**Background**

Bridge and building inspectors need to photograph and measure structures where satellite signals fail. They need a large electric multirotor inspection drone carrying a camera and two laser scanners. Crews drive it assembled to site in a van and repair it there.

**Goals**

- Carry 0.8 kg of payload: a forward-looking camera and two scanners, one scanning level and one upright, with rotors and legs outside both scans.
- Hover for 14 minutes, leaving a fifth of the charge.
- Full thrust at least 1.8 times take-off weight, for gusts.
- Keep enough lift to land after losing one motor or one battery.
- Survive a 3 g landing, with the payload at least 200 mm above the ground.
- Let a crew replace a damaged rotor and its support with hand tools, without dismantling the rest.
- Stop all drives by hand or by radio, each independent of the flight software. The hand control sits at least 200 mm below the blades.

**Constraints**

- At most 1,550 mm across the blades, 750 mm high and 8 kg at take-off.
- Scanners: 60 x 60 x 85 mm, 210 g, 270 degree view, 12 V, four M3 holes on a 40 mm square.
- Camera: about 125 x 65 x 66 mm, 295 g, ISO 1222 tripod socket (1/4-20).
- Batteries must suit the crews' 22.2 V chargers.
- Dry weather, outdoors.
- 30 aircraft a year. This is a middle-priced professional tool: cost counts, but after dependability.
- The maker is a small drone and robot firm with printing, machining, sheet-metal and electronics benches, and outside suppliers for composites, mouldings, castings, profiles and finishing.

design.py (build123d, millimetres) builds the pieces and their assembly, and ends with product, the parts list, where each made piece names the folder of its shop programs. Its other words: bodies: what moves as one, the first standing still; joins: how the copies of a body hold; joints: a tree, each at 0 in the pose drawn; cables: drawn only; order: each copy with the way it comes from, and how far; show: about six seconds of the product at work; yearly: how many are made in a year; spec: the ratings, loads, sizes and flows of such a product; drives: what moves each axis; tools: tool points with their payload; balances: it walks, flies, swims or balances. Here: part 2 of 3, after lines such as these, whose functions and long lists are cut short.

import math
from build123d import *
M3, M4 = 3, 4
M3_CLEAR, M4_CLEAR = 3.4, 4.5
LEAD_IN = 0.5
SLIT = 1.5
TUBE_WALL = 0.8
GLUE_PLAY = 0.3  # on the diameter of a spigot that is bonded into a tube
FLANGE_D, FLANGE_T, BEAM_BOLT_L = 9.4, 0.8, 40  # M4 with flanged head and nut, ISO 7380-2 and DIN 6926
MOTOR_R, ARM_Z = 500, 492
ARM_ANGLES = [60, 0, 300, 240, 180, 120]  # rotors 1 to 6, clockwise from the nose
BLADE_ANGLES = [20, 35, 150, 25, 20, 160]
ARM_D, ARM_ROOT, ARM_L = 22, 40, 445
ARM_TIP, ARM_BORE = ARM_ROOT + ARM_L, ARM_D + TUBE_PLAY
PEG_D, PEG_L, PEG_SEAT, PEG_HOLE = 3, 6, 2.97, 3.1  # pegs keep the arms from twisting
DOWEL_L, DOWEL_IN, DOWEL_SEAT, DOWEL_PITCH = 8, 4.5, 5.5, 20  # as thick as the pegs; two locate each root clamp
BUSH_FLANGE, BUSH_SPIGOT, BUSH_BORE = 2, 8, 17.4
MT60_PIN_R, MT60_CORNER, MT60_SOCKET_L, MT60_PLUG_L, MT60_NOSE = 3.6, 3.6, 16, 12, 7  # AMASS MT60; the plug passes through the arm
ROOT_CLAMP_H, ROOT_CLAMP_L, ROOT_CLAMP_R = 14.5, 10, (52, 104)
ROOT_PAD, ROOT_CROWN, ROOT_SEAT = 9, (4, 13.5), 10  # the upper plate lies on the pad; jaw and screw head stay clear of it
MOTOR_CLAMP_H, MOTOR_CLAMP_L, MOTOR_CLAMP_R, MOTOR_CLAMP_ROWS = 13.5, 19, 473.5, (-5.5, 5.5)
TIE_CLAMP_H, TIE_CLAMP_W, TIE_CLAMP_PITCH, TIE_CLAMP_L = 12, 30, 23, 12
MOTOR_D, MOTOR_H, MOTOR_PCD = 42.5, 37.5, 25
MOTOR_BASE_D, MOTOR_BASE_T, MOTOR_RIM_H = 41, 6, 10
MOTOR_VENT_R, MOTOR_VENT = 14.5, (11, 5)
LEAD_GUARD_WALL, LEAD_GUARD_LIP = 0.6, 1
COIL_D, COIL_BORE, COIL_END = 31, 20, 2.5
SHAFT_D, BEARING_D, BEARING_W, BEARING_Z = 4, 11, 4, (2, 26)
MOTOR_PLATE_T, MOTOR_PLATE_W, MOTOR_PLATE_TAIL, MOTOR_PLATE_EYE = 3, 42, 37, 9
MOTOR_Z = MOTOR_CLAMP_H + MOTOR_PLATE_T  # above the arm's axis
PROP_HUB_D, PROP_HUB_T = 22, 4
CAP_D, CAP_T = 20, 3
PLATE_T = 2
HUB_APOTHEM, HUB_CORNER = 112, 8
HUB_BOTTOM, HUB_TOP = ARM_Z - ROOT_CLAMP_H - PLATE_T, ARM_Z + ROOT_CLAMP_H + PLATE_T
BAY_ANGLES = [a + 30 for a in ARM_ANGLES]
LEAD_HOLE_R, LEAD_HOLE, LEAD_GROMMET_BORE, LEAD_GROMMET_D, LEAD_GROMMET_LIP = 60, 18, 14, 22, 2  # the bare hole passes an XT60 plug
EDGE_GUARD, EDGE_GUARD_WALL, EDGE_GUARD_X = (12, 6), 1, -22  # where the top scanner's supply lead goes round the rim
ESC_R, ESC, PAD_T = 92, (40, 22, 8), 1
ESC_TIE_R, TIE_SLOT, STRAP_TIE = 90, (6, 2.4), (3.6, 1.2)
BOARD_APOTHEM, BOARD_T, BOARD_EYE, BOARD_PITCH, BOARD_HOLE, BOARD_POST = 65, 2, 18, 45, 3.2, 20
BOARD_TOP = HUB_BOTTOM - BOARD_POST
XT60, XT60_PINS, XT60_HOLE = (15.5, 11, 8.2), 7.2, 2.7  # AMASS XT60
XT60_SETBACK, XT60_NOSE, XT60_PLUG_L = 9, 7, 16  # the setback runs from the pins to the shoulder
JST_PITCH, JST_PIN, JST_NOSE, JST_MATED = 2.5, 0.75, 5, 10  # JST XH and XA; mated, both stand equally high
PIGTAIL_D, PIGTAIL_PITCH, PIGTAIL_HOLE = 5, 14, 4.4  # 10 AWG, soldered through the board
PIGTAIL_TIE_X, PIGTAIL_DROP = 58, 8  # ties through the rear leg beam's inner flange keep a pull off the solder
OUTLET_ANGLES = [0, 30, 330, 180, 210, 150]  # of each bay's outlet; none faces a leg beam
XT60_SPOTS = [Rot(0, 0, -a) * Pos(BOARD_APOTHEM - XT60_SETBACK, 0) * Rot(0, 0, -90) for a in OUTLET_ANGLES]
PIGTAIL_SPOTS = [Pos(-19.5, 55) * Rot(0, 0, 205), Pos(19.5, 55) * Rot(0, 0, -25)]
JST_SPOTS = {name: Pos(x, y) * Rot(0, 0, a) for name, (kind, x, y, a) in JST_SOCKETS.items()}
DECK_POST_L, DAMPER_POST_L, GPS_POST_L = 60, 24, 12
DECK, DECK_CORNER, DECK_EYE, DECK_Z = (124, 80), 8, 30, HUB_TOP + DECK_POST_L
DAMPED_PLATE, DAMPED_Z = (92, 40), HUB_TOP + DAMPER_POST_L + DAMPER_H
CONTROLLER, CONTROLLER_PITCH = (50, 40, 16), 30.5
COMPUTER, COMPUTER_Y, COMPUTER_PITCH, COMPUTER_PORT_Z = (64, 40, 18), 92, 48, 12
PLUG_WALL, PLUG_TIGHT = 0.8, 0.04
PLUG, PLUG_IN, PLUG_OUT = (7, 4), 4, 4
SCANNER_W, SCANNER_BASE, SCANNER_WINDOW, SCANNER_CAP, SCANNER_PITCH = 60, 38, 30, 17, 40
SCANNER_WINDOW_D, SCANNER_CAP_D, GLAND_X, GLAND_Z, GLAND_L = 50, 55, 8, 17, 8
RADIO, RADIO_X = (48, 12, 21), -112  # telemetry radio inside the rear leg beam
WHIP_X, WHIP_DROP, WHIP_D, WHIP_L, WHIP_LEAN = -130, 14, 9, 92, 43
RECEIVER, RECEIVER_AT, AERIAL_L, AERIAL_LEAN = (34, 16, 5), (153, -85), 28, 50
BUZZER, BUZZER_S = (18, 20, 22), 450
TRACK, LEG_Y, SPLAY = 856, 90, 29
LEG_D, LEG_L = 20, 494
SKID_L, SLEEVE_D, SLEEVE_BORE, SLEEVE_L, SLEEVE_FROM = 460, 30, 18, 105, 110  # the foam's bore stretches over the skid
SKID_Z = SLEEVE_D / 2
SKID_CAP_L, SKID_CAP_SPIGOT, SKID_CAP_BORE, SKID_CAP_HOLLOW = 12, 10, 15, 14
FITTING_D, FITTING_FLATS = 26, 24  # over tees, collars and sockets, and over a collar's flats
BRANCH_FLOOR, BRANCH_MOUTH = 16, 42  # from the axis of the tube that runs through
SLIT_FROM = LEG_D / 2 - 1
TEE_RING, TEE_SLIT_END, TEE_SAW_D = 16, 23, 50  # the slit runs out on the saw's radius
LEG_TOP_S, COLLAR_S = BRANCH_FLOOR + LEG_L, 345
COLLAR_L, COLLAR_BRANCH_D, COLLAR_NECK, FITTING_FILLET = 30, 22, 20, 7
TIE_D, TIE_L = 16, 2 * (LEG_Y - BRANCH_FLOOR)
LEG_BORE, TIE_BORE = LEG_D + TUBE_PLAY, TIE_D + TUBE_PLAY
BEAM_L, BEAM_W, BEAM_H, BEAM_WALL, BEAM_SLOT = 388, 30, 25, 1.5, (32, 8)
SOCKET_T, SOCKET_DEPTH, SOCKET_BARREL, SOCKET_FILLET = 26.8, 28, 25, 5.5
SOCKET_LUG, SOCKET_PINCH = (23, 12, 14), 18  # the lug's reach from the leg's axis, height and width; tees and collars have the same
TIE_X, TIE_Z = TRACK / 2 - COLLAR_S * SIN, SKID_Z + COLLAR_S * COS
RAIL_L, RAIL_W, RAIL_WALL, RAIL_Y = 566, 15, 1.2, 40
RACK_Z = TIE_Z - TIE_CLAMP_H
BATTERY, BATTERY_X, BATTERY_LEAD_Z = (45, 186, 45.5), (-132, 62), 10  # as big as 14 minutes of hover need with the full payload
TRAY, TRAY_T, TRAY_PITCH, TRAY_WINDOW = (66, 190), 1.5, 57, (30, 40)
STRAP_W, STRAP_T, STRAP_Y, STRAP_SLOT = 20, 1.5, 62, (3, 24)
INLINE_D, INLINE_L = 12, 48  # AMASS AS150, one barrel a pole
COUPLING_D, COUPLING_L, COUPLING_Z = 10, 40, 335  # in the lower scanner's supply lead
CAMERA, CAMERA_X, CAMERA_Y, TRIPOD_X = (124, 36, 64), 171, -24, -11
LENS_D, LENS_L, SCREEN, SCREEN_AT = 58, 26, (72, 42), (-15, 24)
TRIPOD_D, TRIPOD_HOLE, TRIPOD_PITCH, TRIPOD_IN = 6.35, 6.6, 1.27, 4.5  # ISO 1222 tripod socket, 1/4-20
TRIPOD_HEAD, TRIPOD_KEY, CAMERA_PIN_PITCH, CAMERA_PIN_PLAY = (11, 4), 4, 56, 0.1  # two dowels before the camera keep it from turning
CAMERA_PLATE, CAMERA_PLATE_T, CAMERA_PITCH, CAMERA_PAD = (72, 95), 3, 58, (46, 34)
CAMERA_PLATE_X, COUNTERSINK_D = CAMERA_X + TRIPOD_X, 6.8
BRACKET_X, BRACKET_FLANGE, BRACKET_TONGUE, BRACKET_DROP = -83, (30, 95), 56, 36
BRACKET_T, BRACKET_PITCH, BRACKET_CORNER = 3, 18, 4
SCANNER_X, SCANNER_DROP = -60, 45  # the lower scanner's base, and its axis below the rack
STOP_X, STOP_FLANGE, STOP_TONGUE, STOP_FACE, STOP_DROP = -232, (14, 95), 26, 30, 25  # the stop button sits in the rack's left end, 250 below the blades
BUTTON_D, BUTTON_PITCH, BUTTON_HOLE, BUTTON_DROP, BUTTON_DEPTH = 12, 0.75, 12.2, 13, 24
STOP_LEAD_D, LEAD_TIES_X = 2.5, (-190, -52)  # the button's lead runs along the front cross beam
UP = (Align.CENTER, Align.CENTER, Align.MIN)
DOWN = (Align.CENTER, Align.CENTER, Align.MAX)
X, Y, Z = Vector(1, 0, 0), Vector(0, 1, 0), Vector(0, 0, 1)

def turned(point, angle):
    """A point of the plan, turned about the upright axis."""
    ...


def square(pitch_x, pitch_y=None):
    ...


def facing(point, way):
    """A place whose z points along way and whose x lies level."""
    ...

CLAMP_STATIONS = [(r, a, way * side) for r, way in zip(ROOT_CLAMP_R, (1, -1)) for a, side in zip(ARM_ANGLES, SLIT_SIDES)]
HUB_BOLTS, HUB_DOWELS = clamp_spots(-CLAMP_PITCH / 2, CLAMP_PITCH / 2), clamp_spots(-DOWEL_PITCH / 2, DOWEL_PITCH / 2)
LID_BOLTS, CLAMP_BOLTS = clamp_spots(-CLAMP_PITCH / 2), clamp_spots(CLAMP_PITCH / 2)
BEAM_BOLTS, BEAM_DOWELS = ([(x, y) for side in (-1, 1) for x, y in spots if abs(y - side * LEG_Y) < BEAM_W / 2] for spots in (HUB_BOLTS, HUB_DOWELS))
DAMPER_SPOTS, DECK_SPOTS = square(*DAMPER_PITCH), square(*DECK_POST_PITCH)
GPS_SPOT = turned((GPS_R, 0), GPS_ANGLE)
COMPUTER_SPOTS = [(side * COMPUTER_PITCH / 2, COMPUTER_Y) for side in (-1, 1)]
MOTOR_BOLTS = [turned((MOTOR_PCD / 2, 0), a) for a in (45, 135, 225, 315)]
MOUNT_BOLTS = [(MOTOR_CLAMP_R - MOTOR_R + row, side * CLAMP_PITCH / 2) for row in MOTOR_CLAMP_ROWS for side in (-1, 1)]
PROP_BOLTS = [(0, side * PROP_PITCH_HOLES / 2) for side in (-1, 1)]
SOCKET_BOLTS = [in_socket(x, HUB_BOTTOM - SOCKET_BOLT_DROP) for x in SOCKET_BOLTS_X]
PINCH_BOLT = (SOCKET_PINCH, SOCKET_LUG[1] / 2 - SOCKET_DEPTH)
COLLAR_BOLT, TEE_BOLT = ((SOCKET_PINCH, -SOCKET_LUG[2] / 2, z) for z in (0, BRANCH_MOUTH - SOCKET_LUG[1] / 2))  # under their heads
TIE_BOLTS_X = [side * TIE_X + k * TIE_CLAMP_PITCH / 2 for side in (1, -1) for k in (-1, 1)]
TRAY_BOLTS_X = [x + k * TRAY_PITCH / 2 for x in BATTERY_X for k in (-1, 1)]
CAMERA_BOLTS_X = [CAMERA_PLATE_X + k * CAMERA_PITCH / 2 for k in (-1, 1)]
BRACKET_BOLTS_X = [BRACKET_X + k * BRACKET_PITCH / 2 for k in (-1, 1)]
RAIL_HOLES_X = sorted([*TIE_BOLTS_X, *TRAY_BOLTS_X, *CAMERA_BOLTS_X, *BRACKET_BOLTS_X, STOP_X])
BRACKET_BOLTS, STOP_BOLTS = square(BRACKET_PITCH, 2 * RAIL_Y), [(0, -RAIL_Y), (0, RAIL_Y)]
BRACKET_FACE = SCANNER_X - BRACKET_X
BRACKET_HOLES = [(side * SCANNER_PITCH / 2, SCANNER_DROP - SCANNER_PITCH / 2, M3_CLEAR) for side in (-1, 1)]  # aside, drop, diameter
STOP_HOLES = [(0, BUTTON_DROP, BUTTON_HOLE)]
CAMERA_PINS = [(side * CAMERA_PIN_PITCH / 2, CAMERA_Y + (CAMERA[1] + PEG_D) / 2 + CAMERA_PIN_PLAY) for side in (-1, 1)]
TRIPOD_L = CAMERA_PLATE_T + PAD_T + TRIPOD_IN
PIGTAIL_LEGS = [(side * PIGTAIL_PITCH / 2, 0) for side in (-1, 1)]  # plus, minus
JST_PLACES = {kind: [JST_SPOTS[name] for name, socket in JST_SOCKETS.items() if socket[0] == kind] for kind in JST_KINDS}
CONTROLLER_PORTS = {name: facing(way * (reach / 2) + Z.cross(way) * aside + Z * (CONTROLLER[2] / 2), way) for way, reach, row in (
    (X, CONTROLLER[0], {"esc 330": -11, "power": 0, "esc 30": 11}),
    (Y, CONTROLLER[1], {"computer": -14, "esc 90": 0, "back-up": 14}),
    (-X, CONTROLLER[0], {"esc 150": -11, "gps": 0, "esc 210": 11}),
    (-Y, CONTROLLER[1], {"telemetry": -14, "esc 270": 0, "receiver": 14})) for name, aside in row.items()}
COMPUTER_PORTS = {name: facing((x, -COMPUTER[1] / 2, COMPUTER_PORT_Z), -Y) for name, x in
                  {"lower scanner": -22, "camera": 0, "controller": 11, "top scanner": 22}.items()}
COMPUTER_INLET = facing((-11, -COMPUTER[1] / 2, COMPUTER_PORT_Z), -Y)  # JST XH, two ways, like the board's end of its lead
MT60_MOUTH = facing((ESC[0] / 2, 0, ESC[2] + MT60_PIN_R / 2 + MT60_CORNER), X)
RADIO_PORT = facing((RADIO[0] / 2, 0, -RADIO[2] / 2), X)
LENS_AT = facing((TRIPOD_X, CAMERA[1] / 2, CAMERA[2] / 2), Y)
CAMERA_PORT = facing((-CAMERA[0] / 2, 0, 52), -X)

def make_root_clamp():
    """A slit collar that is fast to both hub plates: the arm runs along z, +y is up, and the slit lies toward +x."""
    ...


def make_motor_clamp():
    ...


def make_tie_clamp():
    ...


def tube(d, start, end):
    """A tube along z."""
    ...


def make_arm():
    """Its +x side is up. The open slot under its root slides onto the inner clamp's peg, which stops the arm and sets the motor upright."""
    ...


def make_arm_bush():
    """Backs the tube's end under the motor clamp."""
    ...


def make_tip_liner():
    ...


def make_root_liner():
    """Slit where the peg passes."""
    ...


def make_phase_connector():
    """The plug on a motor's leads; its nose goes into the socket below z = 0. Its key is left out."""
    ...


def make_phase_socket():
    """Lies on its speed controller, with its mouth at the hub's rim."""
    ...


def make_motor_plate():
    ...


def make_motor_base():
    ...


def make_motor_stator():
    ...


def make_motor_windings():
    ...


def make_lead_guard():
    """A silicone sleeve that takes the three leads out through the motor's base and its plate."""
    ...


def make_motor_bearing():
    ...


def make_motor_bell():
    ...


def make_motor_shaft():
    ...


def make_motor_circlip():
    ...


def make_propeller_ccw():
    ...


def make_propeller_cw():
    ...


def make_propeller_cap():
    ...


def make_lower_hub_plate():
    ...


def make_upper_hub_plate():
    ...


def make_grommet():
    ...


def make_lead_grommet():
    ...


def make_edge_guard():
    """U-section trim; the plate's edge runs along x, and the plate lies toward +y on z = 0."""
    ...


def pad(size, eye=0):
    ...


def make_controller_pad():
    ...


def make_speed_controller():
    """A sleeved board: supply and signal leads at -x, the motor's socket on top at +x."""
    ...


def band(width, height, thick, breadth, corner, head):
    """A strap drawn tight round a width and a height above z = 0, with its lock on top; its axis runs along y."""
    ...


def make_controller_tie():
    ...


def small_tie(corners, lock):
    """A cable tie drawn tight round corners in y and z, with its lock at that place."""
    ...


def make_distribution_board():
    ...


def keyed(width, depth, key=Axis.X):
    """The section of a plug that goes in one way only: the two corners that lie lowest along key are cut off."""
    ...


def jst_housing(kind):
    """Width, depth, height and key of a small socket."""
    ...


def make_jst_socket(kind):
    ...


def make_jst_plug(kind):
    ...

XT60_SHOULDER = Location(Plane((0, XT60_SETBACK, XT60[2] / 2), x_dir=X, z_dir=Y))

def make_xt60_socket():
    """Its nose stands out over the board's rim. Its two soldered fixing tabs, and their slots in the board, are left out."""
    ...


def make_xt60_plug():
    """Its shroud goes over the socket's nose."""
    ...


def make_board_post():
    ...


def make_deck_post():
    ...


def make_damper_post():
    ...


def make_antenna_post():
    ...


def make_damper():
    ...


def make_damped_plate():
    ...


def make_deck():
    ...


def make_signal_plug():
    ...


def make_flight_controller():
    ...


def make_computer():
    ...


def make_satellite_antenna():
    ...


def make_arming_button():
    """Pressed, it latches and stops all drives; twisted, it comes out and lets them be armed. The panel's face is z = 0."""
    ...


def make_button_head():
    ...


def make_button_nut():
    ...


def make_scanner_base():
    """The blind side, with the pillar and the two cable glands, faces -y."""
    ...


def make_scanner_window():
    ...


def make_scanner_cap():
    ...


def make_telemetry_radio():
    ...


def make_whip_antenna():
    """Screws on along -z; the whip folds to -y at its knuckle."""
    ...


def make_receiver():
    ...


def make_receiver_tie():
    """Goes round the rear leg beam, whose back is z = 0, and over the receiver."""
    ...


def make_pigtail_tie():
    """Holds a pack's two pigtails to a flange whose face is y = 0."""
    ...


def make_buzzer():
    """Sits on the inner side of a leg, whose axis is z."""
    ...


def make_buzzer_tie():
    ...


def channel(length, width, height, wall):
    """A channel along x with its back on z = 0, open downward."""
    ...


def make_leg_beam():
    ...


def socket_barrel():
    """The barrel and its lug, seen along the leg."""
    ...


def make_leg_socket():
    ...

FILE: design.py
def make_leg():
    return tube(LEG_D, BRANCH_FLOOR, LEG_TOP_S)


def make_tie():
    return tube(TIE_D, -TIE_L / 2, TIE_L / 2)


def make_skid():
    return tube(LEG_D, -SKID_L / 2, SKID_L / 2)


def collar_outline():
    with BuildSketch() as outline:
        Circle(FITTING_D / 2)
        Rectangle(FITTING_FLATS, BRANCH_MOUTH, align=(Align.CENTER, Align.MIN))
        fillet(outline.vertices().filter_by(lambda v: 0 < v.Y < FITTING_D / 2), FITTING_FILLET)
    return outline.sketch


def collar_lug_outline():
    with BuildSketch() as outline:
        add(collar_outline())
        Rectangle(SOCKET_LUG[0], SOCKET_LUG[2], align=(Align.MIN, Align.CENTER))
        fillet(outline.vertices().filter_by(lambda v: 0 < v.X < FITTING_D / 2 and math.isclose(abs(v.Y), SOCKET_LUG[2] / 2)), SOCKET_FILLET)
        fillet(outline.vertices().group_by(Axis.X)[-1], 1)
    return outline.sketch


def make_brace_collar():
    """The leg runs through along z, and the bolt in the lug pinches it alone; the tie is bonded into the branch, from +y."""
    mouth = Plane((0, BRANCH_MOUTH, 0), x_dir=X, z_dir=Y)
    with BuildPart() as collar:
        extrude(collar_outline(), COLLAR_L / 2, both=True)
        extrude(collar_lug_outline(), SOCKET_LUG[1] / 2, both=True)
        with BuildSketch(mouth):
            Rectangle(2 * COLLAR_L, 2 * COLLAR_L)
            Circle(COLLAR_BRANCH_D / 2, mode=Mode.SUBTRACT)
        extrude(amount=COLLAR_NECK - BRANCH_MOUTH, mode=Mode.SUBTRACT)
        with Locations(facing((0, 0, COLLAR_L / 2), Z), facing((0, 0, -COLLAR_L / 2), -Z)):
            CounterSinkHole(LEG_BORE / 2, LEG_BORE / 2 + LEAD_IN, COLLAR_L / 2, 90)
        with Locations(mouth):
            CounterSinkHole(TIE_BORE / 2, TIE_BORE / 2 + LEAD_IN, BRANCH_MOUTH - BRANCH_FLOOR, 90)
        with Locations(facing(COLLAR_BOLT, -Y)):
            CounterBoreHole(M4 / 2, M4_CLEAR / 2, SOCKET_LUG[2] / 2)
        Box(FITTING_D, SLIT, COLLAR_L, align=(Align.MIN, Align.CENTER, Align.CENTER), mode=Mode.SUBTRACT)
    return collar.part


def tee_outline():
    """The tee seen along the skid: the leg runs up y."""
    with BuildSketch() as outline:
        Circle(FITTING_D / 2)
        Rectangle(FITTING_D, BRANCH_MOUTH, align=(Align.CENTER, Align.MIN))
        with Locations((0, BRANCH_MOUTH)):
            Rectangle(*SOCKET_LUG[:2], align=(Align.MIN, Align.MAX))
        fillet(outline.vertices().sort_by_distance((FITTING_D / 2, BRANCH_MOUTH - SOCKET_LUG[1], 0))[0], SOCKET_FILLET)
        fillet(outline.vertices().group_by(Axis.X)[-1], 3)
    return outline.sketch


def make_skid_tee():
    """The skid is bonded into the ring, along y; the leg comes in from +z, and the bolt in the lug pinches it alone."""
    shoulder = Plane.XY.offset(FITTING_D / 2)
    with BuildPart() as tee:
        extrude(Plane.XZ * tee_outline(), SOCKET_T / 2, both=True)
        with BuildSketch(shoulder):
            Rectangle(3 * FITTING_D, 2 * FITTING_D)
            add(socket_barrel(), mode=Mode.SUBTRACT)
        extrude(amount=BRANCH_MOUTH, mode=Mode.SUBTRACT)
        with BuildSketch(shoulder):
            Rectangle(2 * FITTING_D, 2 * FITTING_D)
            Rectangle(2 * FITTING_D, TEE_RING, mode=Mode.SUBTRACT)
        extrude(amount=-FITTING_D, mode=Mode.SUBTRACT)
        with Locations(*[facing(way * (TEE_RING / 2), way) for way in (Y, -Y)]):
            CounterSinkHole(LEG_BORE / 2, LEG_BORE / 2 + LEAD_IN, TEE_RING / 2, 90)
        with Locations((0, 0, BRANCH_MOUTH)):
            CounterSinkHole(LEG_BORE / 2, LEG_BORE / 2 + LEAD_IN, BRANCH_MOUTH - BRANCH_FLOOR, 90)
        with Locations(facing(TEE_BOLT, -Y)):
            CounterBoreHole(M4 / 2, M4_CLEAR / 2, SOCKET_LUG[2] / 2)
        with BuildSketch(Plane.XZ):
            SlotCenterPoint((SLIT_FROM + TEE_SAW_D / 2, BRANCH_MOUTH), (SLIT_FROM + TEE_SAW_D / 2, TEE_SLIT_END), TEE_SAW_D)
        extrude(amount=SLIT / 2, both=True, mode=Mode.SUBTRACT)
    return tee.part


def make_skid_sleeve():
    with BuildPart() as sleeve:
        Cylinder(SLEEVE_D / 2, SLEEVE_L, align=UP)
        Hole(SLEEVE_BORE / 2)
    return sleeve.part


def make_skid_cap():
    with BuildPart() as cap:
        with BuildSketch(Plane.XZ):
            with BuildLine():
                CenterArc((0, SKID_CAP_L - LEG_D / 2), LEG_D / 2, 0, 90)
                Polyline((0, SKID_CAP_L), (0, 0), (LEG_D / 2, 0), (LEG_D / 2, SKID_CAP_L - LEG_D / 2))
            make_face()
        revolve()
        Cylinder(LEG_D / 2 - TUBE_WALL - GLUE_PLAY / 2, SKID_CAP_SPIGOT, align=DOWN)
        chamfer(cap.edges().group_by(Axis.Z)[0], LEAD_IN)
        with Locations((0, 0, -SKID_CAP_SPIGOT)):
            Cylinder(SKID_CAP_BORE / 2, SKID_CAP_HOLLOW, align=UP, mode=Mode.SUBTRACT)
    return cap.part


# Payload rack

def make_cross_beam():
    with BuildPart() as beam:
        add(channel(RAIL_L, RAIL_W, RAIL_W, RAIL_WALL))
        with Locations(*[(x, 0) for x in RAIL_HOLES_X]):
            Hole(M3_CLEAR / 2)
    return beam.part


def make_battery_tray():
    with BuildPart() as tray:
        with BuildSketch():
            RectangleRounded(*TRAY, 5)
            with GridLocations(0, TRAY_WINDOW[1] + 12, 1, 3):
                RectangleRounded(*TRAY_WINDOW, 6, mode=Mode.SUBTRACT)
            with Locations(*square(BATTERY[0] + STRAP_SLOT[0], 2 * STRAP_Y)):
                RectangleRounded(*STRAP_SLOT, 1, mode=Mode.SUBTRACT)
            with Locations(*square(TRAY_PITCH, 2 * RAIL_Y)):
                Circle(M3_CLEAR / 2, mode=Mode.SUBTRACT)
        extrude(amount=TRAY_T)
    return tray.part


def make_battery_pad():
    return pad((BATTERY[0] - 3, BATTERY[1] - 4))


def make_battery():
    with BuildPart() as pack:
        Box(*BATTERY, align=UP)
        fillet(pack.edges(), 3)
    return pack.part


def make_balance_plug():
    """JST XH, seven ways, folded up against the pack's rear end."""
    with BuildPart() as balance:
        with Locations((-4, -BATTERY[1] / 2, BATTERY[2] + 2)):
            Box(19, 5, 16, align=(Align.CENTER, Align.MAX, Align.CENTER))
        fillet(balance.edges().filter_by(Axis.Y), 2)
    return balance.part


def make_battery_strap():
    return band(BATTERY[0], TRAY_T + PAD_T + BATTERY[2], STRAP_T, STRAP_W, 3, (32, STRAP_W, 2 * STRAP_T))


def barrel(d, length):
    """Plug and socket along z, drawn mated as one body."""
    with BuildPart() as pair:
        Cylinder(d / 2, length)
        chamfer(pair.edges().filter_by(GeomType.CIRCLE), length / 6, d / 6, reference=pair.faces().filter_by(GeomType.CYLINDER)[0])
        Cylinder(d, 0.6, mode=Mode.SUBTRACT)
        Cylinder(d / 2 - PLUG_WALL, 2)
    return pair.part


def make_inline_connector():
    return barrel(INLINE_D, INLINE_L)


def make_scanner_coupling():
    return barrel(COUPLING_D, COUPLING_L)


def make_lead_tie():
    """Goes round the front cross beam, whose back is z = 0, and the stop button's lead behind it."""
    half = RAIL_W / 2
    corners = [(-half, -RAIL_W), (half, -RAIL_W), (half, 0), (-half, 0), *((-half - STOP_LEAD_D, side * STOP_LEAD_D / 2 - half) for side in (1, -1))]
    return small_tie(corners, (0, 0, 0))


def make_camera_plate():
    with BuildPart() as plate:
        with BuildSketch():
            RectangleRounded(*CAMERA_PLATE, 6)
            with Locations((0, 18)):
                RectangleRounded(44, 42, 8, mode=Mode.SUBTRACT)
            with Locations((0, CAMERA_Y)):
                Circle(TRIPOD_HOLE / 2, mode=Mode.SUBTRACT)
            with Locations(*CAMERA_PINS):
                Circle(PEG_SEAT / 2, mode=Mode.SUBTRACT)
        extrude(amount=CAMERA_PLATE_T)
        with Locations(*[(x, y, CAMERA_PLATE_T) for x, y in square(CAMERA_PITCH, 2 * RAIL_Y)]):
            CounterSinkHole(M3_CLEAR / 2, COUNTERSINK_D / 2, counter_sink_angle=90)
    return plate.part


def make_camera_pad():
    return pad(CAMERA_PAD, eye=8)


def make_camera_body():
    back = -CAMERA[1] / 2
    with BuildPart() as body:
        Box(*CAMERA, align=UP)
        fillet(body.edges().filter_by(Axis.Y).group_by(Axis.Z)[-1], 8)
        fillet(body.faces().filter_by(Axis.Y).edges(), 2)
        with BuildSketch(Plane.XY.offset(3)):  # grip
            with Locations((CAMERA[0] / 2 - 16, -back)):
                RectangleRounded(24, 18, 8)
        extrude(amount=CAMERA[2] - 16)
        with Locations(LENS_AT):
            Cylinder(LENS_D / 2, LENS_L - 8, align=UP)
            Cylinder(LENS_D / 2 - 3, LENS_L, align=UP)
            with Locations((0, 0, LENS_L)):
                Cylinder(LENS_D / 2 - 6, 5, align=DOWN, mode=Mode.SUBTRACT)
        with Locations((38, 0, CAMERA[2])):  # shutter button
            Cylinder(5, 2, align=UP)
        with Locations(Plane.XZ.offset(-back)):
            with Locations(SCREEN_AT):
                Box(*SCREEN, 2, mode=Mode.SUBTRACT)
            with Locations((40, 22)):  # control wheel
                Cylinder(9, 2)
                Cylinder(4, 4)
            with Locations((40, 42), (40, 7), (-38, 55)):  # keys
                Box(11, 5, 2)
        extrude(CAMERA_PORT * keyed(*PLUG), -PLUG_IN, mode=Mode.SUBTRACT)
        with Locations((TRIPOD_X, 0)):
            Cylinder(TRIPOD_D / 2, 7, align=UP, mode=Mode.SUBTRACT)
    return body.part


def make_camera_screen():
    with BuildPart() as screen:
        with Locations(Plane.XZ.offset(CAMERA[1] / 2)):
            with Locations(SCREEN_AT):
                Box(*SCREEN, 2)
    return screen.part


def make_camera_lens():
    with BuildPart() as lens:
        with Locations(LENS_AT * Pos(0, 0, LENS_L - 5)):
            Cylinder(LENS_D / 2 - 6.05, 2, align=UP)
            Cone(14, 8, 4, align=UP)
    return lens.part


def make_tripod_screw():
    with BuildPart() as screw:
        Cylinder(TRIPOD_HEAD[0] / 2, TRIPOD_HEAD[1], align=UP)
        fillet(screw.edges().group_by(Axis.Z)[-1], 1)
        Cylinder(TRIPOD_D / 2, TRIPOD_L, align=DOWN)
        chamfer(screw.edges().group_by(Axis.Z)[0], LEAD_IN)
        with BuildSketch(Plane.XY.offset(TRIPOD_HEAD[1])):
            RegularPolygon(TRIPOD_KEY / 2, 6, major_radius=False)
        extrude(amount=-3, mode=Mode.SUBTRACT)
    return screw.part


def bracket(flange, bolts, thick, tongue, face, drop, holes):
    """The flange lies across both cross beams; the tongue bends down between them, on a radius of one thickness, with its outside at x = face."""
    with BuildPart() as sheet:
        with BuildSketch():
            RectangleRounded(*flange, BRACKET_CORNER)
            with Locations(*bolts):
                Circle(M3_CLEAR / 2, mode=Mode.SUBTRACT)
        extrude(amount=thick)
        with BuildSketch(Plane.XZ) as section:
            Polygon((0, 0), (face - thick, 0), (face - thick, -drop), (face, -drop), (face, thick), (0, thick), align=None)
            fillet(section.vertices().sort_by_distance((face - thick, 0, 0))[0], thick)
            fillet(section.vertices().sort_by_distance((face, thick, 0))[0], 2 * thick)
        extrude(amount=tongue / 2, both=True)
        fillet(sheet.edges().filter_by(Axis.X).group_by(Axis.Z)[0], BRACKET_CORNER)
        for aside, level, d in holes:
            with Locations(facing((face, aside, -level), X)):
                Hole(d / 2, thick)
    return sheet.part


SCANNER_BRACKET = (BRACKET_FLANGE, BRACKET_BOLTS, BRACKET_T, BRACKET_TONGUE, BRACKET_FACE, BRACKET_DROP, BRACKET_HOLES)
STOP_BRACKET = (STOP_FLANGE, STOP_BOLTS, PLATE_T, STOP_TONGUE, STOP_FACE, STOP_DROP, STOP_HOLES)


def make_scanner_bracket():
    return bracket(*SCANNER_BRACKET)


def make_stop_bracket():
    return bracket(*STOP_BRACKET)


# Standard fasteners

HEADS = {("ISO4762", M3): (5.5, 3, 2.5), ("ISO4762", M4): (7, 4, 3), ("ISO7380", M3): (5.7, 1.65, 2),
         ("ISO7380", M4): (7.6, 2.2, 2.5), ("ISO10642", M3): (6.72, 1.86, 2)}  # across, high, key
# Through bolts have nylon-insert nuts; screws and studs in tapped metal take medium threadlocker
SCREWS = {"Hub screw": ("ISO7380", M3, 8), "Beam screw": ("ISO7380", M3, 10), "Clamp screw": ("ISO4762", M3, 16),
          "Mount screw": ("ISO4762", M3, 35), "Motor screw": ("ISO7380", M3, 8),
          "Propeller screw": ("ISO7380", M3, 12), "Post screw": ("ISO7380", M3, 8), "Unit screw": ("ISO7380", M3, 6),
          "Pinch screw": ("ISO4762", M4, 20), "Fitting bolt": ("ISO7380", M4, 16),
          "Tie screw": ("ISO4762", M3, 30), "Tray screw": ("ISO7380", M3, 8), "Plate screw": ("ISO10642", M3, 10),
          "Bracket screw": ("ISO7380", M3, 10), "Scanner screw": ("ISO7380", M3, 8)}
NUTS = {"Mount nut": M3, "Rack nut": M3, "Pinch nut": M4}
LOCK_NUTS = {M3: (5.5, 2.4, 4), M4: (7, 3.2, 5)}  # flats, height of the hexagon, height


def make_screw(standard, d, length):
    across, high, key = HEADS[standard, d]
    top = 0 if standard == "ISO10642" else high
    with BuildPart() as screw:
        Cylinder(d / 2, length, align=DOWN)
        chamfer(screw.edges().group_by(Axis.Z)[0], 0.12 * d)
        if standard == "ISO10642":
            Cone(d / 2, across / 2, high, align=DOWN)
        else:
            Cylinder(across / 2, high, align=UP)
            fillet(screw.edges().group_by(Axis.Z)[-1], 0.8 * high if standard == "ISO7380" else 0.1 * d)
        with BuildSketch(Plane.XY.offset(top)):
            RegularPolygon(key / 2, 6, major_radius=False)
        extrude(amount=-0.55 * high, mode=Mode.SUBTRACT)
    return screw.part


def make_lock_nut(d):
    flats, hexagon, high = LOCK_NUTS[d]
    with BuildPart() as nut:
        Cylinder(0.47 * flats, high, align=UP)
        fillet(nut.edges().group_by(Axis.Z)[-1], 0.4)
        with BuildSketch():
            RegularPolygon(flats / 2, 6, major_radius=False)
        extrude(amount=hexagon)
        Hole(d / 2)
    return nut.part


def make_beam_bolt():
    with BuildPart() as bolt:
        with Locations((0, 0, FLANGE_T)):
            add(make_screw("ISO7380", M4, BEAM_BOLT_L + FLANGE_T))
        Cylinder(FLANGE_D / 2, FLANGE_T, align=UP)
    return bolt.part


def make_beam_nut():
    with BuildPart() as nut:
        with Locations((0, 0, FLANGE_T)):
            add(make_lock_nut(M4))
        Cylinder(FLANGE_D / 2, FLANGE_T, align=UP)
        Hole(M4 / 2)
    return nut.part


def pin(length):
    with BuildPart() as rod:
        Cylinder(PEG_D / 2, length, align=UP)
        chamfer(rod.edges().filter_by(GeomType.CIRCLE), 0.3)
    return rod.part


def make_peg():
    return pin(PEG_L)


def make_dowel():
    return pin(DOWEL_L)


# Where things stand

FLIP = Rot(180, 0, 0)
ALONG_X = Location(Plane((0, 0, 0), x_dir=Z, z_dir=X))  # a tube's z along the arm, its +x side on top
CLAMP_HALVES = [Location(Plane((0, 0, 0), x_dir=Y * side, z_dir=X)) for side in (-1, 1)]  # lower, upper
ARMS = [Rot(0, 0, a) * Pos(0, 0, ARM_Z) for a in ARM_ANGLES]
ROOT_CLAMPS = [Rot(0, 0, a) * Location(Plane((r, 0, ARM_Z), x_dir=Y * side, z_dir=X * side)) for r, a, side in CLAMP_STATIONS]
BAYS = [Rot(0, 0, a) for a in BAY_ANGLES]
ESCS = [bay * Pos(ESC_R, 0, HUB_BOTTOM + PLATE_T + PAD_T) for bay in BAYS]
MOTORS = [arm * Pos(MOTOR_R, 0, MOTOR_Z) for arm in ARMS]
ROTORS = [motor * Rot(0, 0, blade - a) for motor, blade, a in zip(MOTORS, BLADE_ANGLES, ARM_ANGLES)]
SIDES = [Rot(0, 0, 0), Rot(0, 0, 180)]  # right, left
LEGS = [side * Pos(TRACK / 2, y, SKID_Z) * Rot(0, -SPLAY, 0) for side in SIDES for y in (-LEG_Y, LEG_Y)]
SOCKETS = [leg * Pos(0, 0, LEG_TOP_S) * Rot(90, 0, 0) for leg in LEGS]
COLLARS = [leg * Pos(0, 0, COLLAR_S) * Rot(180 * (k % 2), 0, 0) for k, leg in enumerate(LEGS)]
SKID_ENDS = [side * Pos(TRACK / 2, 0, SKID_Z) * Rot(turn, 0, 0) for side in SIDES for turn in (90, -90)]
TIE_CLAMPS = [Pos(side * TIE_X, y, TIE_Z) * Rot(0, 0, 90) for side in (1, -1) for y in (-RAIL_Y, RAIL_Y)]
BOARD_AT = Pos(0, 0, BOARD_TOP - BOARD_T) * FLIP  # on the face that carries the parts
CONTROLLER_AT = Pos(0, 0, DAMPED_Z + PLATE_T)
COMPUTER_AT = Pos(0, COMPUTER_Y, HUB_TOP)
RADIO_AT = Pos(RADIO_X, -LEG_Y - BEAM_W / 2 + BEAM_WALL + RADIO[1] / 2, HUB_BOTTOM - BEAM_WALL)
STOP_AT = Pos(STOP_X, 0, RACK_Z) * Rot(0, 0, 180)
BUTTON_AT = STOP_AT * facing((STOP_FACE, 0, -BUTTON_DROP), X)
BUZZER_AT = LEGS[0] * Pos(0, 0, BUZZER_S)
BATTERIES = [Pos(x, 0, RACK_Z + TRAY_T + PAD_T) for x in BATTERY_X]
CAMERA_AT = Pos(CAMERA_X, CAMERA_Y, RACK_Z + CAMERA_PLATE_T + PAD_T)
SCANNERS = [Pos(0, 0, DECK_Z + PLATE_T), Location(Plane((SCANNER_X, 0, RACK_Z - SCANNER_DROP), x_dir=-Y, z_dir=X))]
INLINES = [Pos(x, -104, 380) * Rot(0, lean, 0) for x, lean in ((-101, -4), (78, -20))]
RETURNS = [place * Pos(-INLINE_D - 1, 0) for place in INLINES]
PIGTAIL_TIES = [Pos(side * PIGTAIL_TIE_X, BEAM_W / 2 - LEG_Y, HUB_BOTTOM - PIGTAIL_DROP) for side in (-1, 1)]
COUPLING_AT = Pos(SCANNER_X + GLAND_Z, GLAND_X, COUPLING_Z)
MT60_PLUGS = [esc * MT60_MOUTH for esc in ESCS]
XT60_PLUGS = [BOARD_AT * spot * XT60_SHOULDER for spot in XT60_SPOTS]
JST_SEATS = {kind: [BOARD_AT * spot for spot in spots] for kind, spots in JST_PLACES.items()}
JST_MOUTHS = {kind: [seat * Pos(0, 0, jst_housing(kind)[2]) for seat in seats] for kind, seats in JST_SEATS.items()}
PORTS = {**{("Flight controller-1", name): CONTROLLER_AT * port for name, port in CONTROLLER_PORTS.items()},
         **{("Computer-1", name): COMPUTER_AT * port for name, port in COMPUTER_PORTS.items()},
         ("Telemetry radio-1", "data"): RADIO_AT * RADIO_PORT, ("Camera body-1", "data"): CAMERA_AT * CAMERA_PORT}
RACK_BOLTS = [(x, y) for x in [*TRAY_BOLTS_X, STOP_X, *BRACKET_BOLTS_X, *CAMERA_BOLTS_X, *TIE_BOLTS_X] for y in (-RAIL_Y, RAIL_Y)]


def at(spots, z, down=False):
    return [Pos(x, y, z) * Rot(180 * down, 0, 0) for x, y in spots]


def across(place, spot, half, way):
    """Head and nut of a bolt through a spot, on the faces that lie half to each side along way."""
    return place * facing(Vector(*spot) + way * half, way), place * facing(Vector(*spot) - way * half, -way)


OUT = [Z if k % 2 == 0 else -Z for k in range(len(LEGS))]  # in each socket, away from the other leg of its side
BEAM_BOLTED = [across(socket, spot, BEAM_W / 2, way) for socket, way in zip(SOCKETS, OUT) for spot in SOCKET_BOLTS]
PINCHED = [across(socket, PINCH_BOLT, SOCKET_LUG[2] / 2, way) for socket, way in zip(SOCKETS, OUT)]
FITTED = [*(collar * facing(COLLAR_BOLT, -Y) for collar in COLLARS), *(leg * facing(TEE_BOLT, -Y) for leg in LEGS)]

if __name__ == "__main__":
    screw = {name: make_screw(*size) for name, size in SCREWS.items()}
    nut = {d: make_lock_nut(d) for d in (M3, M4)}

    def copies(piece, places):
        return [place * piece for place in places]

    assembly = Compound(children=[
        Pos(0, 0, HUB_BOTTOM) * make_lower_hub_plate(),  # Lower hub plate-1
        Pos(0, 0, HUB_TOP - PLATE_T) * make_upper_hub_plate(),  # Upper hub plate-1
        *copies(make_grommet(), [Pos(0, 0, HUB_BOTTOM), Pos(0, 0, HUB_TOP - PLATE_T)]),  # Grommet
        *copies(make_lead_grommet(), [bay * Pos(LEAD_HOLE_R, 0, z) for z in (HUB_BOTTOM, HUB_TOP - PLATE_T) for bay in BAYS]),  # Lead grommet
        *copies(make_edge_guard(), [Pos(EDGE_GUARD_X, -HUB_APOTHEM, z) for z in (HUB_BOTTOM, HUB_TOP - PLATE_T)]),  # Edge guard
        *copies(make_root_clamp(), ROOT_CLAMPS),  # Root clamp
        *copies(make_dowel(), at(HUB_DOWELS, HUB_BOTTOM + PLATE_T + DOWEL_IN - DOWEL_L)),  # Dowel
        *copies(screw["Hub screw"], at([spot for spot in HUB_BOLTS if spot not in BEAM_BOLTS], HUB_BOTTOM, True)),  # Hub screw
        *copies(screw["Hub screw"], at(LID_BOLTS, HUB_TOP)),  # Hub screw
        *copies(screw["Beam screw"], at(BEAM_BOLTS, HUB_BOTTOM - BEAM_WALL, True)),  # Beam screw
        *copies(screw["Clamp screw"], at(CLAMP_BOLTS, ARM_Z + ROOT_SEAT)),  # Clamp screw
        *copies(make_arm(), [arm * ALONG_X for arm in ARMS]),  # Arm
        *copies(make_peg(), [arm * Pos(r, 0, z) for r, z in ((ROOT_CLAMP_R[0], -ROOT_CLAMP_H), (MOTOR_CLAMP_R, MOTOR_CLAMP_H - PEG_L)) for arm in ARMS]),  # Peg
        *copies(make_arm_bush(), [arm * Pos(ARM_TIP, 0) * ALONG_X for arm in ARMS]),  # Arm bush
        *copies(make_tip_liner(), [arm * Pos(ARM_TIP - BUSH_SPIGOT, 0) * ALONG_X for arm in ARMS]),  # Tip liner
        *copies(make_root_liner(), [arm * Pos(ARM_ROOT, 0) * ALONG_X for arm in ARMS]),  # Root liner
        *copies(make_phase_connector(), MT60_PLUGS),  # Phase connector
        *copies(make_motor_clamp(), [arm * Pos(MOTOR_CLAMP_R, 0) * half for half in CLAMP_HALVES for arm in ARMS]),  # Motor clamp
        *copies(make_motor_plate(), [motor * Pos(0, 0, -MOTOR_PLATE_T) for motor in MOTORS]),  # Motor plate
        *copies(screw["Mount screw"], [motor * place for motor in MOTORS for place in at(MOUNT_BOLTS, 0)]),  # Mount screw
        *copies(nut[M3], [motor * place for motor in MOTORS for place in at(MOUNT_BOLTS, -MOTOR_Z - MOTOR_CLAMP_H, True)]),  # Mount nut
        *copies(screw["Motor screw"], [motor * place for motor in MOTORS for place in at(MOTOR_BOLTS, -MOTOR_PLATE_T, True)]),  # Motor screw
        *copies(make_motor_base(), MOTORS),  # Motor base
        *copies(make_motor_stator(), MOTORS),  # Motor stator
        *copies(make_motor_windings(), MOTORS),  # Motor windings
        *copies(make_lead_guard(), MOTORS),  # Lead guard
        *copies(make_motor_bearing(), [motor * Pos(0, 0, z) for motor in MOTORS for z in BEARING_Z]),  # Motor bearing
        *copies(make_motor_bell(), ROTORS),  # Motor bell
        *copies(make_motor_shaft(), ROTORS),  # Motor shaft
        *copies(make_motor_circlip(), ROTORS),  # Motor circlip
        *copies(make_propeller_cw(), [rotor * Pos(0, 0, MOTOR_H) for rotor in ROTORS[0::2]]),  # Clockwise propeller
        *copies(make_propeller_ccw(), [rotor * Pos(0, 0, MOTOR_H) for rotor in ROTORS[1::2]]),  # Anticlockwise propeller
        *copies(make_propeller_cap(), [rotor * Pos(0, 0, MOTOR_H + PROP_HUB_T) for rotor in ROTORS]),  # Propeller cap
        *copies(screw["Propeller screw"], [rotor * place for rotor in ROTORS for place in at(PROP_BOLTS, MOTOR_H + PROP_HUB_T + CAP_T)]),  # Propeller screw
        *copies(make_controller_pad(), [bay * Pos(ESC_R, 0, HUB_BOTTOM + PLATE_T) for bay in BAYS]),  # Controller pad
        *copies(make_speed_controller(), ESCS),  # Speed controller
        *copies(make_phase_socket(), ESCS),  # Phase socket
        *copies(make_controller_tie(), [bay * Pos(ESC_TIE_R, 0, HUB_BOTTOM) * Rot(0, 0, 90) for bay in BAYS]),  # Controller tie

        *copies(make_board_post(), at(square(BOARD_PITCH), BOARD_TOP)),  # Board post
        Pos(0, 0, BOARD_TOP) * FLIP * make_distribution_board(),  # Distribution board-1
        *copies(make_xt60_socket(), [BOARD_AT * spot for spot in XT60_SPOTS]),  # XT60 socket
        *copies(make_xt60_plug(), XT60_PLUGS),  # XT60 plug
        *copies(make_jst_socket("XH"), JST_SEATS["XH"]),  # XH socket
        *copies(make_jst_plug("XH"), JST_MOUTHS["XH"]),  # XH plug
        *copies(make_jst_socket("XH3"), JST_SEATS["XH3"]),  # XH3 socket
        *copies(make_jst_plug("XH3"), JST_MOUTHS["XH3"]),  # XH3 plug
        *copies(make_jst_socket("XH2"), JST_SEATS["XH2"]),  # XH2 socket
        *copies(make_jst_plug("XH2"), [*JST_MOUTHS["XH2"], COMPUTER_AT * COMPUTER_INLET]),  # XH2 plug
        *copies(make_jst_socket("XA4"), JST_SEATS["XA4"]),  # XA4 socket
        *copies(make_jst_plug("XA4"), JST_MOUTHS["XA4"]),  # XA4 plug
        *copies(make_jst_socket("XA3"), JST_SEATS["XA3"]),  # XA3 socket
        *copies(make_jst_plug("XA3"), JST_MOUTHS["XA3"]),  # XA3 plug
        *copies(make_jst_socket("XA2"), JST_SEATS["XA2"]),  # XA2 socket
        *copies(make_jst_plug("XA2"), JST_MOUTHS["XA2"]),  # XA2 plug
        *copies(make_deck_post(), at(DECK_SPOTS, HUB_TOP)),  # Deck post
        *copies(make_damper_post(), at(DAMPER_SPOTS, HUB_TOP)),  # Damper post
        Pos(*GPS_SPOT, HUB_TOP) * make_antenna_post(),  # Antenna post-1
        Pos(*GPS_SPOT, HUB_TOP + GPS_POST_L) * make_satellite_antenna(),  # Satellite antenna-1
        *copies(make_damper(), at(DAMPER_SPOTS, HUB_TOP + DAMPER_POST_L)),  # Damper
        Pos(0, 0, DAMPED_Z) * make_damped_plate(),  # Damped plate-1
        CONTROLLER_AT * make_flight_controller(),  # Flight controller-1
        COMPUTER_AT * make_computer(),  # Computer-1
        Pos(0, 0, DECK_Z) * make_deck(),  # Deck-1
        *copies(make_scanner_base(), SCANNERS),  # Scanner base
        *copies(make_scanner_window(), SCANNERS),  # Scanner window
        *copies(make_scanner_cap(), SCANNERS),  # Scanner cap
        *copies(make_signal_plug(), PORTS.values()),  # Signal plug
        *copies(screw["Post screw"], at(square(BOARD_PITCH), HUB_BOTTOM + PLATE_T)),  # Post screw
        *copies(screw["Post screw"], at(square(BOARD_PITCH), BOARD_TOP - BOARD_T, True)),  # Post screw
        *copies(screw["Post screw"], at(DECK_SPOTS, DECK_Z + PLATE_T)),  # Post screw
        *copies(screw["Post screw"], at([*DECK_SPOTS, *DAMPER_SPOTS], HUB_TOP - PLATE_T, True)),  # Post screw
        *copies(screw["Unit screw"], at([*COMPUTER_SPOTS, GPS_SPOT], HUB_TOP - PLATE_T, True)),  # Unit screw
        *copies(screw["Unit screw"], at(square(CONTROLLER_PITCH), DAMPED_Z, True)),  # Unit screw
        *copies(screw["Unit screw"], at(DAMPER_SPOTS, DAMPED_Z + PLATE_T)),  # Unit screw
        *copies(screw["Unit screw"], at(square(SCANNER_PITCH), DECK_Z, True)),  # Unit screw
        *copies(screw["Scanner screw"], [SCANNERS[1] * place for place in at(square(SCANNER_PITCH)[::2], -BRACKET_T, True)]),  # Scanner screw
        *copies(make_leg_beam(), [side * Pos(0, -LEG_Y, HUB_BOTTOM) for side in SIDES]),  # Leg beam
        RADIO_AT * make_telemetry_radio(),  # Telemetry radio-1
        facing((WHIP_X, -LEG_Y - BEAM_W / 2, HUB_BOTTOM - WHIP_DROP), -Y) * Rot(0, 0, -WHIP_LEAN) * make_whip_antenna(),  # Whip antenna-1
        Pos(*RECEIVER_AT, HUB_BOTTOM) * make_receiver(),  # Receiver-1
        Pos(RECEIVER_AT[0], -LEG_Y, HUB_BOTTOM) * make_receiver_tie(),  # Receiver tie-1
        *copies(make_pigtail_tie(), PIGTAIL_TIES),  # Pigtail tie
        *copies(make_leg_socket(), SOCKETS),  # Leg socket
        *copies(make_beam_bolt(), [head for head, far in BEAM_BOLTED]),  # Beam bolt
        *copies(make_beam_nut(), [far for head, far in BEAM_BOLTED]),  # Beam nut
        *copies(screw["Pinch screw"], [head for head, far in PINCHED]),  # Pinch screw
        *copies(nut[M4], [far for head, far in PINCHED]),  # Pinch nut
        *copies(make_leg(), LEGS),  # Leg
        *copies(make_brace_collar(), COLLARS),  # Brace collar
        *copies(make_tie(), [leg * Pos(0, LEG_Y, COLLAR_S) * Rot(90, 0, 0) for leg in LEGS[::2]]),  # Tie
        *copies(make_skid_tee(), LEGS),  # Skid tee
        *copies(screw["Fitting bolt"], FITTED),  # Fitting bolt
        *copies(make_skid(), SKID_ENDS[::2]),  # Skid
        *copies(make_skid_sleeve(), [end * Pos(0, 0, SLEEVE_FROM) for end in SKID_ENDS]),  # Skid sleeve
        *copies(make_skid_cap(), [end * Pos(0, 0, SKID_L / 2) for end in SKID_ENDS]),  # Skid cap
        BUZZER_AT * make_buzzer(),  # Buzzer-1
        BUZZER_AT * make_buzzer_tie(),  # Buzzer tie-1
        *copies(make_tie_clamp(), [place * half for half in CLAMP_HALVES for place in TIE_CLAMPS]),  # Tie clamp
        *copies(make_cross_beam(), [Pos(0, y, RACK_Z) for y in (-RAIL_Y, RAIL_Y)]),  # Cross beam
        *copies(screw["Tray screw"], at(RACK_BOLTS[:8], RACK_Z + TRAY_T)),  # Tray screw
        *copies(screw["Tray screw"], at(RACK_BOLTS[8:10], RACK_Z + PLATE_T)),  # Tray screw
        *copies(screw["Bracket screw"], at(RACK_BOLTS[10:14], RACK_Z + BRACKET_T)),  # Bracket screw
        *copies(screw["Plate screw"], at(RACK_BOLTS[14:18], RACK_Z + CAMERA_PLATE_T)),  # Plate screw
        *copies(screw["Tie screw"], at(RACK_BOLTS[18:], TIE_Z + TIE_CLAMP_H)),  # Tie screw
        *copies(nut[M3], at(RACK_BOLTS, RACK_Z - RAIL_WALL, True)),  # Rack nut
        *copies(make_battery_tray(), [Pos(x, 0, RACK_Z) for x in BATTERY_X]),  # Battery tray
        *copies(make_battery_pad(), [Pos(x, 0, RACK_Z + TRAY_T) for x in BATTERY_X]),  # Battery pad
        *copies(make_battery(), BATTERIES),  # Battery
        *copies(make_balance_plug(), BATTERIES),  # Balance plug
        *copies(make_battery_strap(), [Pos(x, y, RACK_Z) for x in BATTERY_X for y in (-STRAP_Y, STRAP_Y)]),  # Battery strap
        *copies(make_inline_connector(), INLINES),  # Inline connector
        *copies(make_inline_connector(), RETURNS),  # Return connector
        STOP_AT * make_stop_bracket(),  # Stop bracket-1
        BUTTON_AT * make_arming_button(),  # Arming button-1
        BUTTON_AT * make_button_head(),  # Button head-1
        BUTTON_AT * Pos(0, 0, -PLATE_T) * FLIP * make_button_nut(),  # Button nut-1
        *copies(make_lead_tie(), [Pos(x, RAIL_Y, RACK_Z) for x in LEAD_TIES_X]),  # Lead tie
        COUPLING_AT * make_scanner_coupling(),  # Scanner coupling-1
        Pos(BRACKET_X, 0, RACK_Z) * make_scanner_bracket(),  # Scanner bracket-1
        Pos(CAMERA_PLATE_X, 0, RACK_Z) * make_camera_plate(),  # Camera plate-1
        *copies(make_dowel(), [Pos(CAMERA_PLATE_X + x, y, RACK_Z) for x, y in CAMERA_PINS]),  # Dowel
        Pos(CAMERA_PLATE_X, CAMERA_Y, RACK_Z + CAMERA_PLATE_T) * make_camera_pad(),  # Camera pad-1
        CAMERA_AT * make_camera_body(),  # Camera body-1
        CAMERA_AT * make_camera_screen(),  # Camera screen-1
        CAMERA_AT * make_camera_lens(),  # Camera lens-1
        Pos(CAMERA_PLATE_X, CAMERA_Y, RACK_Z) * FLIP * make_tripod_screw(),  # Tripod screw-1
    ])


# Cables

def stop(point, way, place=Location()):
    """A point of a cable and the way that it runs there."""
    point, way = Vector(*point), Vector(*way).normalized()
    start = (place * Pos(point)).position
    return ["frame", [round(v, 2) for v in start], [round(v, 3) for v in (place * Pos(point + way)).position - start]]


def cable(d, colour, *stops):
    return {"d": d, "finish": f"{colour} rubber", "through": list(stops)}


def into(unit, name):
    return stop((0, 0, PLUG_OUT), -Z, PORTS[unit, name])


def out_of(unit, name):
    return stop((0, 0, PLUG_OUT), Z, PORTS[unit, name])


FC, PC = "Flight controller-1", "Computer-1"
ESC_Z, ESC_IN, ESC_OUT = HUB_BOTTOM + PLATE_T + PAD_T + ESC[2] / 2, ESC_R - ESC[0] / 2, ESC_R + ESC[0] / 2
PORT_Z, LOOM_Z = DAMPED_Z + PLATE_T + CONTROLLER[2] / 2, HUB_TOP + 12
UNDER_Z = BOARD_TOP - BOARD_T - JST_MATED  # the backs of the plugs under the board
BEND, LOOM_R = 9, 5.5  # the radius of a 3 mm lead's bends, and of the ring of leads that goes up the middle


def phase_leads(arm, bay, plug, phase, colour):
    """From the windings down past the motor plate, along the arm, round into the bay, and out over the rim in a loop to the plug."""
    turn_at, loop, aside = ARM_ROOT - 2, 11, 2.5 * phase
    radius = turn_at * math.tan(math.radians(15))
    apex = turned((math.hypot(turn_at, radius) - radius - aside, 0), 15)
    down, tail, level = MOTOR_R + MOTOR_VENT_R, ESC_OUT + MT60_PLUG_L, ARM_Z + 3
    return cable(2.4, colour, stop((down, -aside, MOTOR_Z + MOTOR_RIM_H - COIL_END), -Z, arm), stop((down, -aside, MOTOR_CLAMP_H - LEAD_GUARD_LIP), -Z, arm),
                 stop((down - MOTOR_CLAMP_H, -aside, 0), -X, arm), stop((turn_at, -aside, 0), -X, arm),
                 stop((*apex, 1.5), (*turned((0, 1), 15), 0.15), arm), stop((turn_at, aside, level), X, bay), stop((ESC_IN - 4, aside, level), X, bay),
                 stop((tail, 2 * loop + aside, level), X, bay), stop((tail + loop + aside, loop, level - 1), (0, -1, -0.1), bay),
                 stop((*turned((0, MT60_PIN_R), 120 * phase), MT60_PLUG_L), -Z, plug))


def supply_lead(bay, angle, outlet, side, colour):
    """Down through the lower plate, over the board, and round its rim in a loop that lets the plug come off."""
    out, aside = Rot(0, 0, outlet), side * XT60_PINS / 2
    down, gap = ESC_IN - 2 - BEND, ESC_Z - 2 * BEND
    tail, level = BOARD_APOTHEM + XT60_PLUG_L, BOARD_TOP - BOARD_T - XT60[2] / 2
    over = [stop((down + BEND, aside, gap), X, bay)] if angle == outlet else [
        stop((down - BEND, aside, gap), -X, bay), stop((14, -14, gap + 2 * side), (-1, -1, 0), bay), stop((down - BEND, aside, gap), X, out)]
    return cable(3, colour, stop((ESC_IN, aside, ESC_Z), -X, bay), stop((down + BEND, aside, ESC_Z), -X, bay), stop((down, aside, ESC_Z - BEND), -Z, bay), *over,
                 stop((tail + 5, aside, level + 2 * BEND), X, out), stop((tail + 5 + BEND, aside, level + BEND), -Z, out),
                 stop((tail + 5, aside, level), -X, out), stop((tail, aside, level), -X, out))


def signal_lead(bay, angle):
    """Up through the upper plate, and over the damped plate to the flight controller."""
    aside = 5.6 if angle % 180 <= 90 else -5.6
    port = PORTS[FC, f"esc {angle}"]
    return cable(2, "white", stop((ESC_IN, aside, ESC_Z + 2), -X, bay), stop((LEAD_HOLE_R, aside, ESC_Z + 14), Z, bay),
                 stop((LEAD_HOLE_R, aside, PORT_Z - 22), Z, bay), stop((0, 0, PLUG_OUT + 5), -Z, port), into(FC, f"esc {angle}"))


def battery_leads(k, way, pole, colour):
    """From a pack's rear end to its inline connector; from there up in front of the leg beam and down into the board. way is -1 for the left pack, pole 0 for plus."""
    barrel_at, bend, lane = (INLINES, RETURNS)[pole][k], 3 * PIGTAIL_D, (pole + 0.5) * PIGTAIL_D
    start = BATTERIES[k] * Pos(-3 - 12 * pole, -BATTERY[1] / 2, BATTERY_LEAD_Z)
    yield cable(PIGTAIL_D, colour, stop((0, 0, 0), -Y, start), stop((18, -19, 7), (0.8, 0, 0.5), start), stop((0, 0, -INLINE_L / 2), Z, barrel_at))
    hole, rise = (BOARD_AT * PIGTAIL_SPOTS[k] * Pos(*PIGTAIL_LEGS[pole])).position, Vector(way, -0.65, 0).normalized()
    yield cable(PIGTAIL_D, colour, stop((0, 0, INLINE_L / 2), Z, barrel_at), stop(((-26, 18)[k], lane + 0.5, -17), ((0.3, 0)[k], 0.25, 1), PIGTAIL_TIES[k]),
                stop((0, lane, 0), X * -way, PIGTAIL_TIES[k]), stop(Vector(hole.X, hole.Y, BOARD_TOP + bend) + rise * bend, -rise), stop((hole.X, hole.Y, BOARD_TOP), -Z))


def balance_lead(pack, aside):
    """Three of a pack's seven balance wires."""
    return cable(1.2, "red", stop((aside + 6, -BATTERY[1] / 2, BATTERY[2] / 2), -Y, pack), stop((aside + 3, -BATTERY[1] / 2 - 5, BATTERY[2] / 2 + 6), (-0.4, 0, 1), pack),
                 stop((aside, -BATTERY[1] / 2 - 2.5, BATTERY[2] - 6), Z, pack))


def board_lead(name):
    return stop((0, 0, JST_MATED), Z, BOARD_AT * JST_SPOTS[name])


def under_the_board(name, way):
    """Out of a plug, and round until it runs level that way."""
    way = Vector(*way).normalized()
    return [board_lead(name), stop((BOARD_AT * JST_SPOTS[name] * Pos(0, 0, JST_MATED + BEND)).position + way * BEND, way)]


def gland(k, side, way):
    return stop((side * GLAND_X, -SCANNER_W / 2 - GLAND_L, GLAND_Z), Y * -way, SCANNERS[k])


def up_the_middle(angle):
    """Through the board's eye and both hub plates."""
    return [stop((*turned((LOOM_R, 0), angle), z), Z) for z in (UNDER_Z, HUB_TOP + 2)]


def receiver_lead(aside, way):
    return stop((RECEIVER_AT[0] + aside, RECEIVER_AT[1] + RECEIVER[1] / 2, HUB_BOTTOM + RECEIVER[2] / 2), Y * way)


STOP_LANE = (RAIL_Y - (RAIL_W + STOP_LEAD_D) / 2, RACK_Z - RAIL_W / 2)

# Supply rails
#   22.2 V, 43 A in hover, 104 A at full thrust, 134 A peak: two 6S 6.5 Ah packs in parallel, so 21, 52 and 67 A each.
#     Each has 10 AWG leads, inline plugs (80 A, 150 A peak) on pigtails J1 and J2, an 80 A fuse (F4, F5) and shunts.
#     One pack alone carries the hover, and full thrust for as long as a landing takes.
#     The packs are a matched pair: they are charged together off the aircraft, by their balance leads, and plugged in within 0.2 V of each other.
#     No diode parts them, since the drives brake into them. The buzzer and the controller's low-voltage landing guard them in flight.
#   5 V, 2 A, twice: modules U5 and U6 behind fuses F6 and F7, for the flight controller with its radios (1 A) and nothing else; either will do.
#   5 V, 3 A: converter U2 behind fuse F2, for the computer (1.5 A) and its three USB ports (0.7 A in all).
#   12 V, 3 A: converter U1 behind fuse F1, for both scanners (0.7 A each).
# Loads, drivers and inputs
#   Motors 1 to 6, 17 A at full thrust and 22 A peak: speed controllers 1 to 6 (30 A), three 16 AWG phase leads and an MT60 plug (30 A) each.
#   Speed controllers: each has a power switch (Q1 to Q6), a 30 A fuse (F8 to F13), an XT60 (J3 to J8, 30 A), two 16 AWG leads,
#     and a pulse lead from the flight controller.
#   The motors are sensorless and brake electrically, so there are no encoder or brake leads.
#   Flight controller: J9 (5 V, ground, volts, amperes) and J14 (back-up). Computer: J10, by a lead with a 3 A plug at each end.
#   Scanners: J11 and J12, and a USB lead each to the computer.
#   Low-voltage buzzer: J13, behind fuse F3. Camera: its own cell, and a USB lead to the computer.
#   Satellite antenna, receiver, telemetry radio and computer: a lead each to the flight controller. Control is on 2.4 GHz, telemetry on 920 MHz.
#   Stop: the button (J15) and the receiver's kill output (J16) each turn off Q1 to Q6, and so the power of all six drives, with no part
#     for the flight controller in it. The button's two contacts lie in parallel, so that one broken wire doesn't stop the rotors in flight.
#     Letting it out only powers the drives; they are armed by radio, from a distance. The inline plugs isolate everything.
# Small plugs on the board; two are alike only where supply and ground lie on the same pins at the same volts
#   XH: four ways for the flight controller's 5 V (J9, J14), three for the scanners' 12 V (J11, J12), two for the computer's 5 V (J10).
#   XA, latching: four ways for the stop button (J15), three for the buzzer's 22.2 V (J13), two for the kill lead (J16).
cables = [
    *(phase_leads(*way, phase, colour) for way in zip(ARMS, BAYS, MT60_PLUGS) for phase, colour in ((-1, "black"), (0, "yellow"), (1, "orange"))),
    *(supply_lead(*way, side, colour) for way in zip(BAYS, BAY_ANGLES, OUTLET_ANGLES) for side, colour in ((-1, "red"), (1, "black"))),
    *(signal_lead(bay, angle) for bay, angle in zip(BAYS, BAY_ANGLES)),
    *(lead for k, way in enumerate((-1, 1)) for pole, colour in enumerate(("red", "black")) for lead in battery_leads(k, way, pole, colour)),
    *(balance_lead(pack, aside) for pack in BATTERIES for aside in (-2.5, 0, 2.5)),
    cable(2.5, "red", *under_the_board("controller", -X), *up_the_middle(0), stop((22, 0, PORT_Z - 25), X), stop((41, 0, PORT_Z - 24), X),
          stop((53, 0, PORT_Z - 12), Z), stop((41, 0, PORT_Z), -X), into(FC, "power")),
    cable(2.5, "red", *under_the_board("back-up", X), *up_the_middle(190), stop((-11, 18, PORT_Z - 24), (-0.2, 1, 0)),
          stop((-14, 38, PORT_Z - 12), Z), into(FC, "back-up")),
    cable(2.5, "red", *under_the_board("computer", (-1, -0.8, 0)), stop((7, 11.5, UNDER_Z - BEND), (-1, -0.8, 0)), *up_the_middle(95),
          stop((-2, 15, LOOM_Z), (-0.2, 1, 0)), stop((-11, 48, LOOM_Z), Y), stop((0, 0, JST_MATED - jst_housing("XH2")[2]), -Z, COMPUTER_AT * COMPUTER_INLET)),
    cable(3, "black", *under_the_board("top scanner", (-0.4, -1, 0)), stop((-15, -98, UNDER_Z - BEND), (-0.4, -1, 0)), stop((EDGE_GUARD_X, -115, BOARD_TOP), Z),
          stop((EDGE_GUARD_X, -115, HUB_TOP), Z), stop((-18, -88, HUB_TOP + 28), (0.1, 0.7, 0.5)), stop((-10, -62, DECK_Z), (0, 0.3, 1)), gland(0, -1, -1)),
    cable(3, "black", board_lead("lower scanner"), stop((-41, 22, 395), (0, -0.5, -0.85)), stop((0, 0, COUPLING_L / 2), -Z, COUPLING_AT)),
    cable(3, "black", stop((0, 0, -COUPLING_L / 2), -Z, COUPLING_AT), gland(1, -1, -1)),
    cable(2.5, "red", *under_the_board("buzzer", X), stop((112, -52, BOARD_TOP - 14), (1, -0.35, 0.25)), stop((160, -66, BOARD_TOP - 2), X),
          stop((186, -62, 432), (0.3, 0, -1)), stop((-17, BUZZER[1] / 2, 5), -Y, BUZZER_AT)),
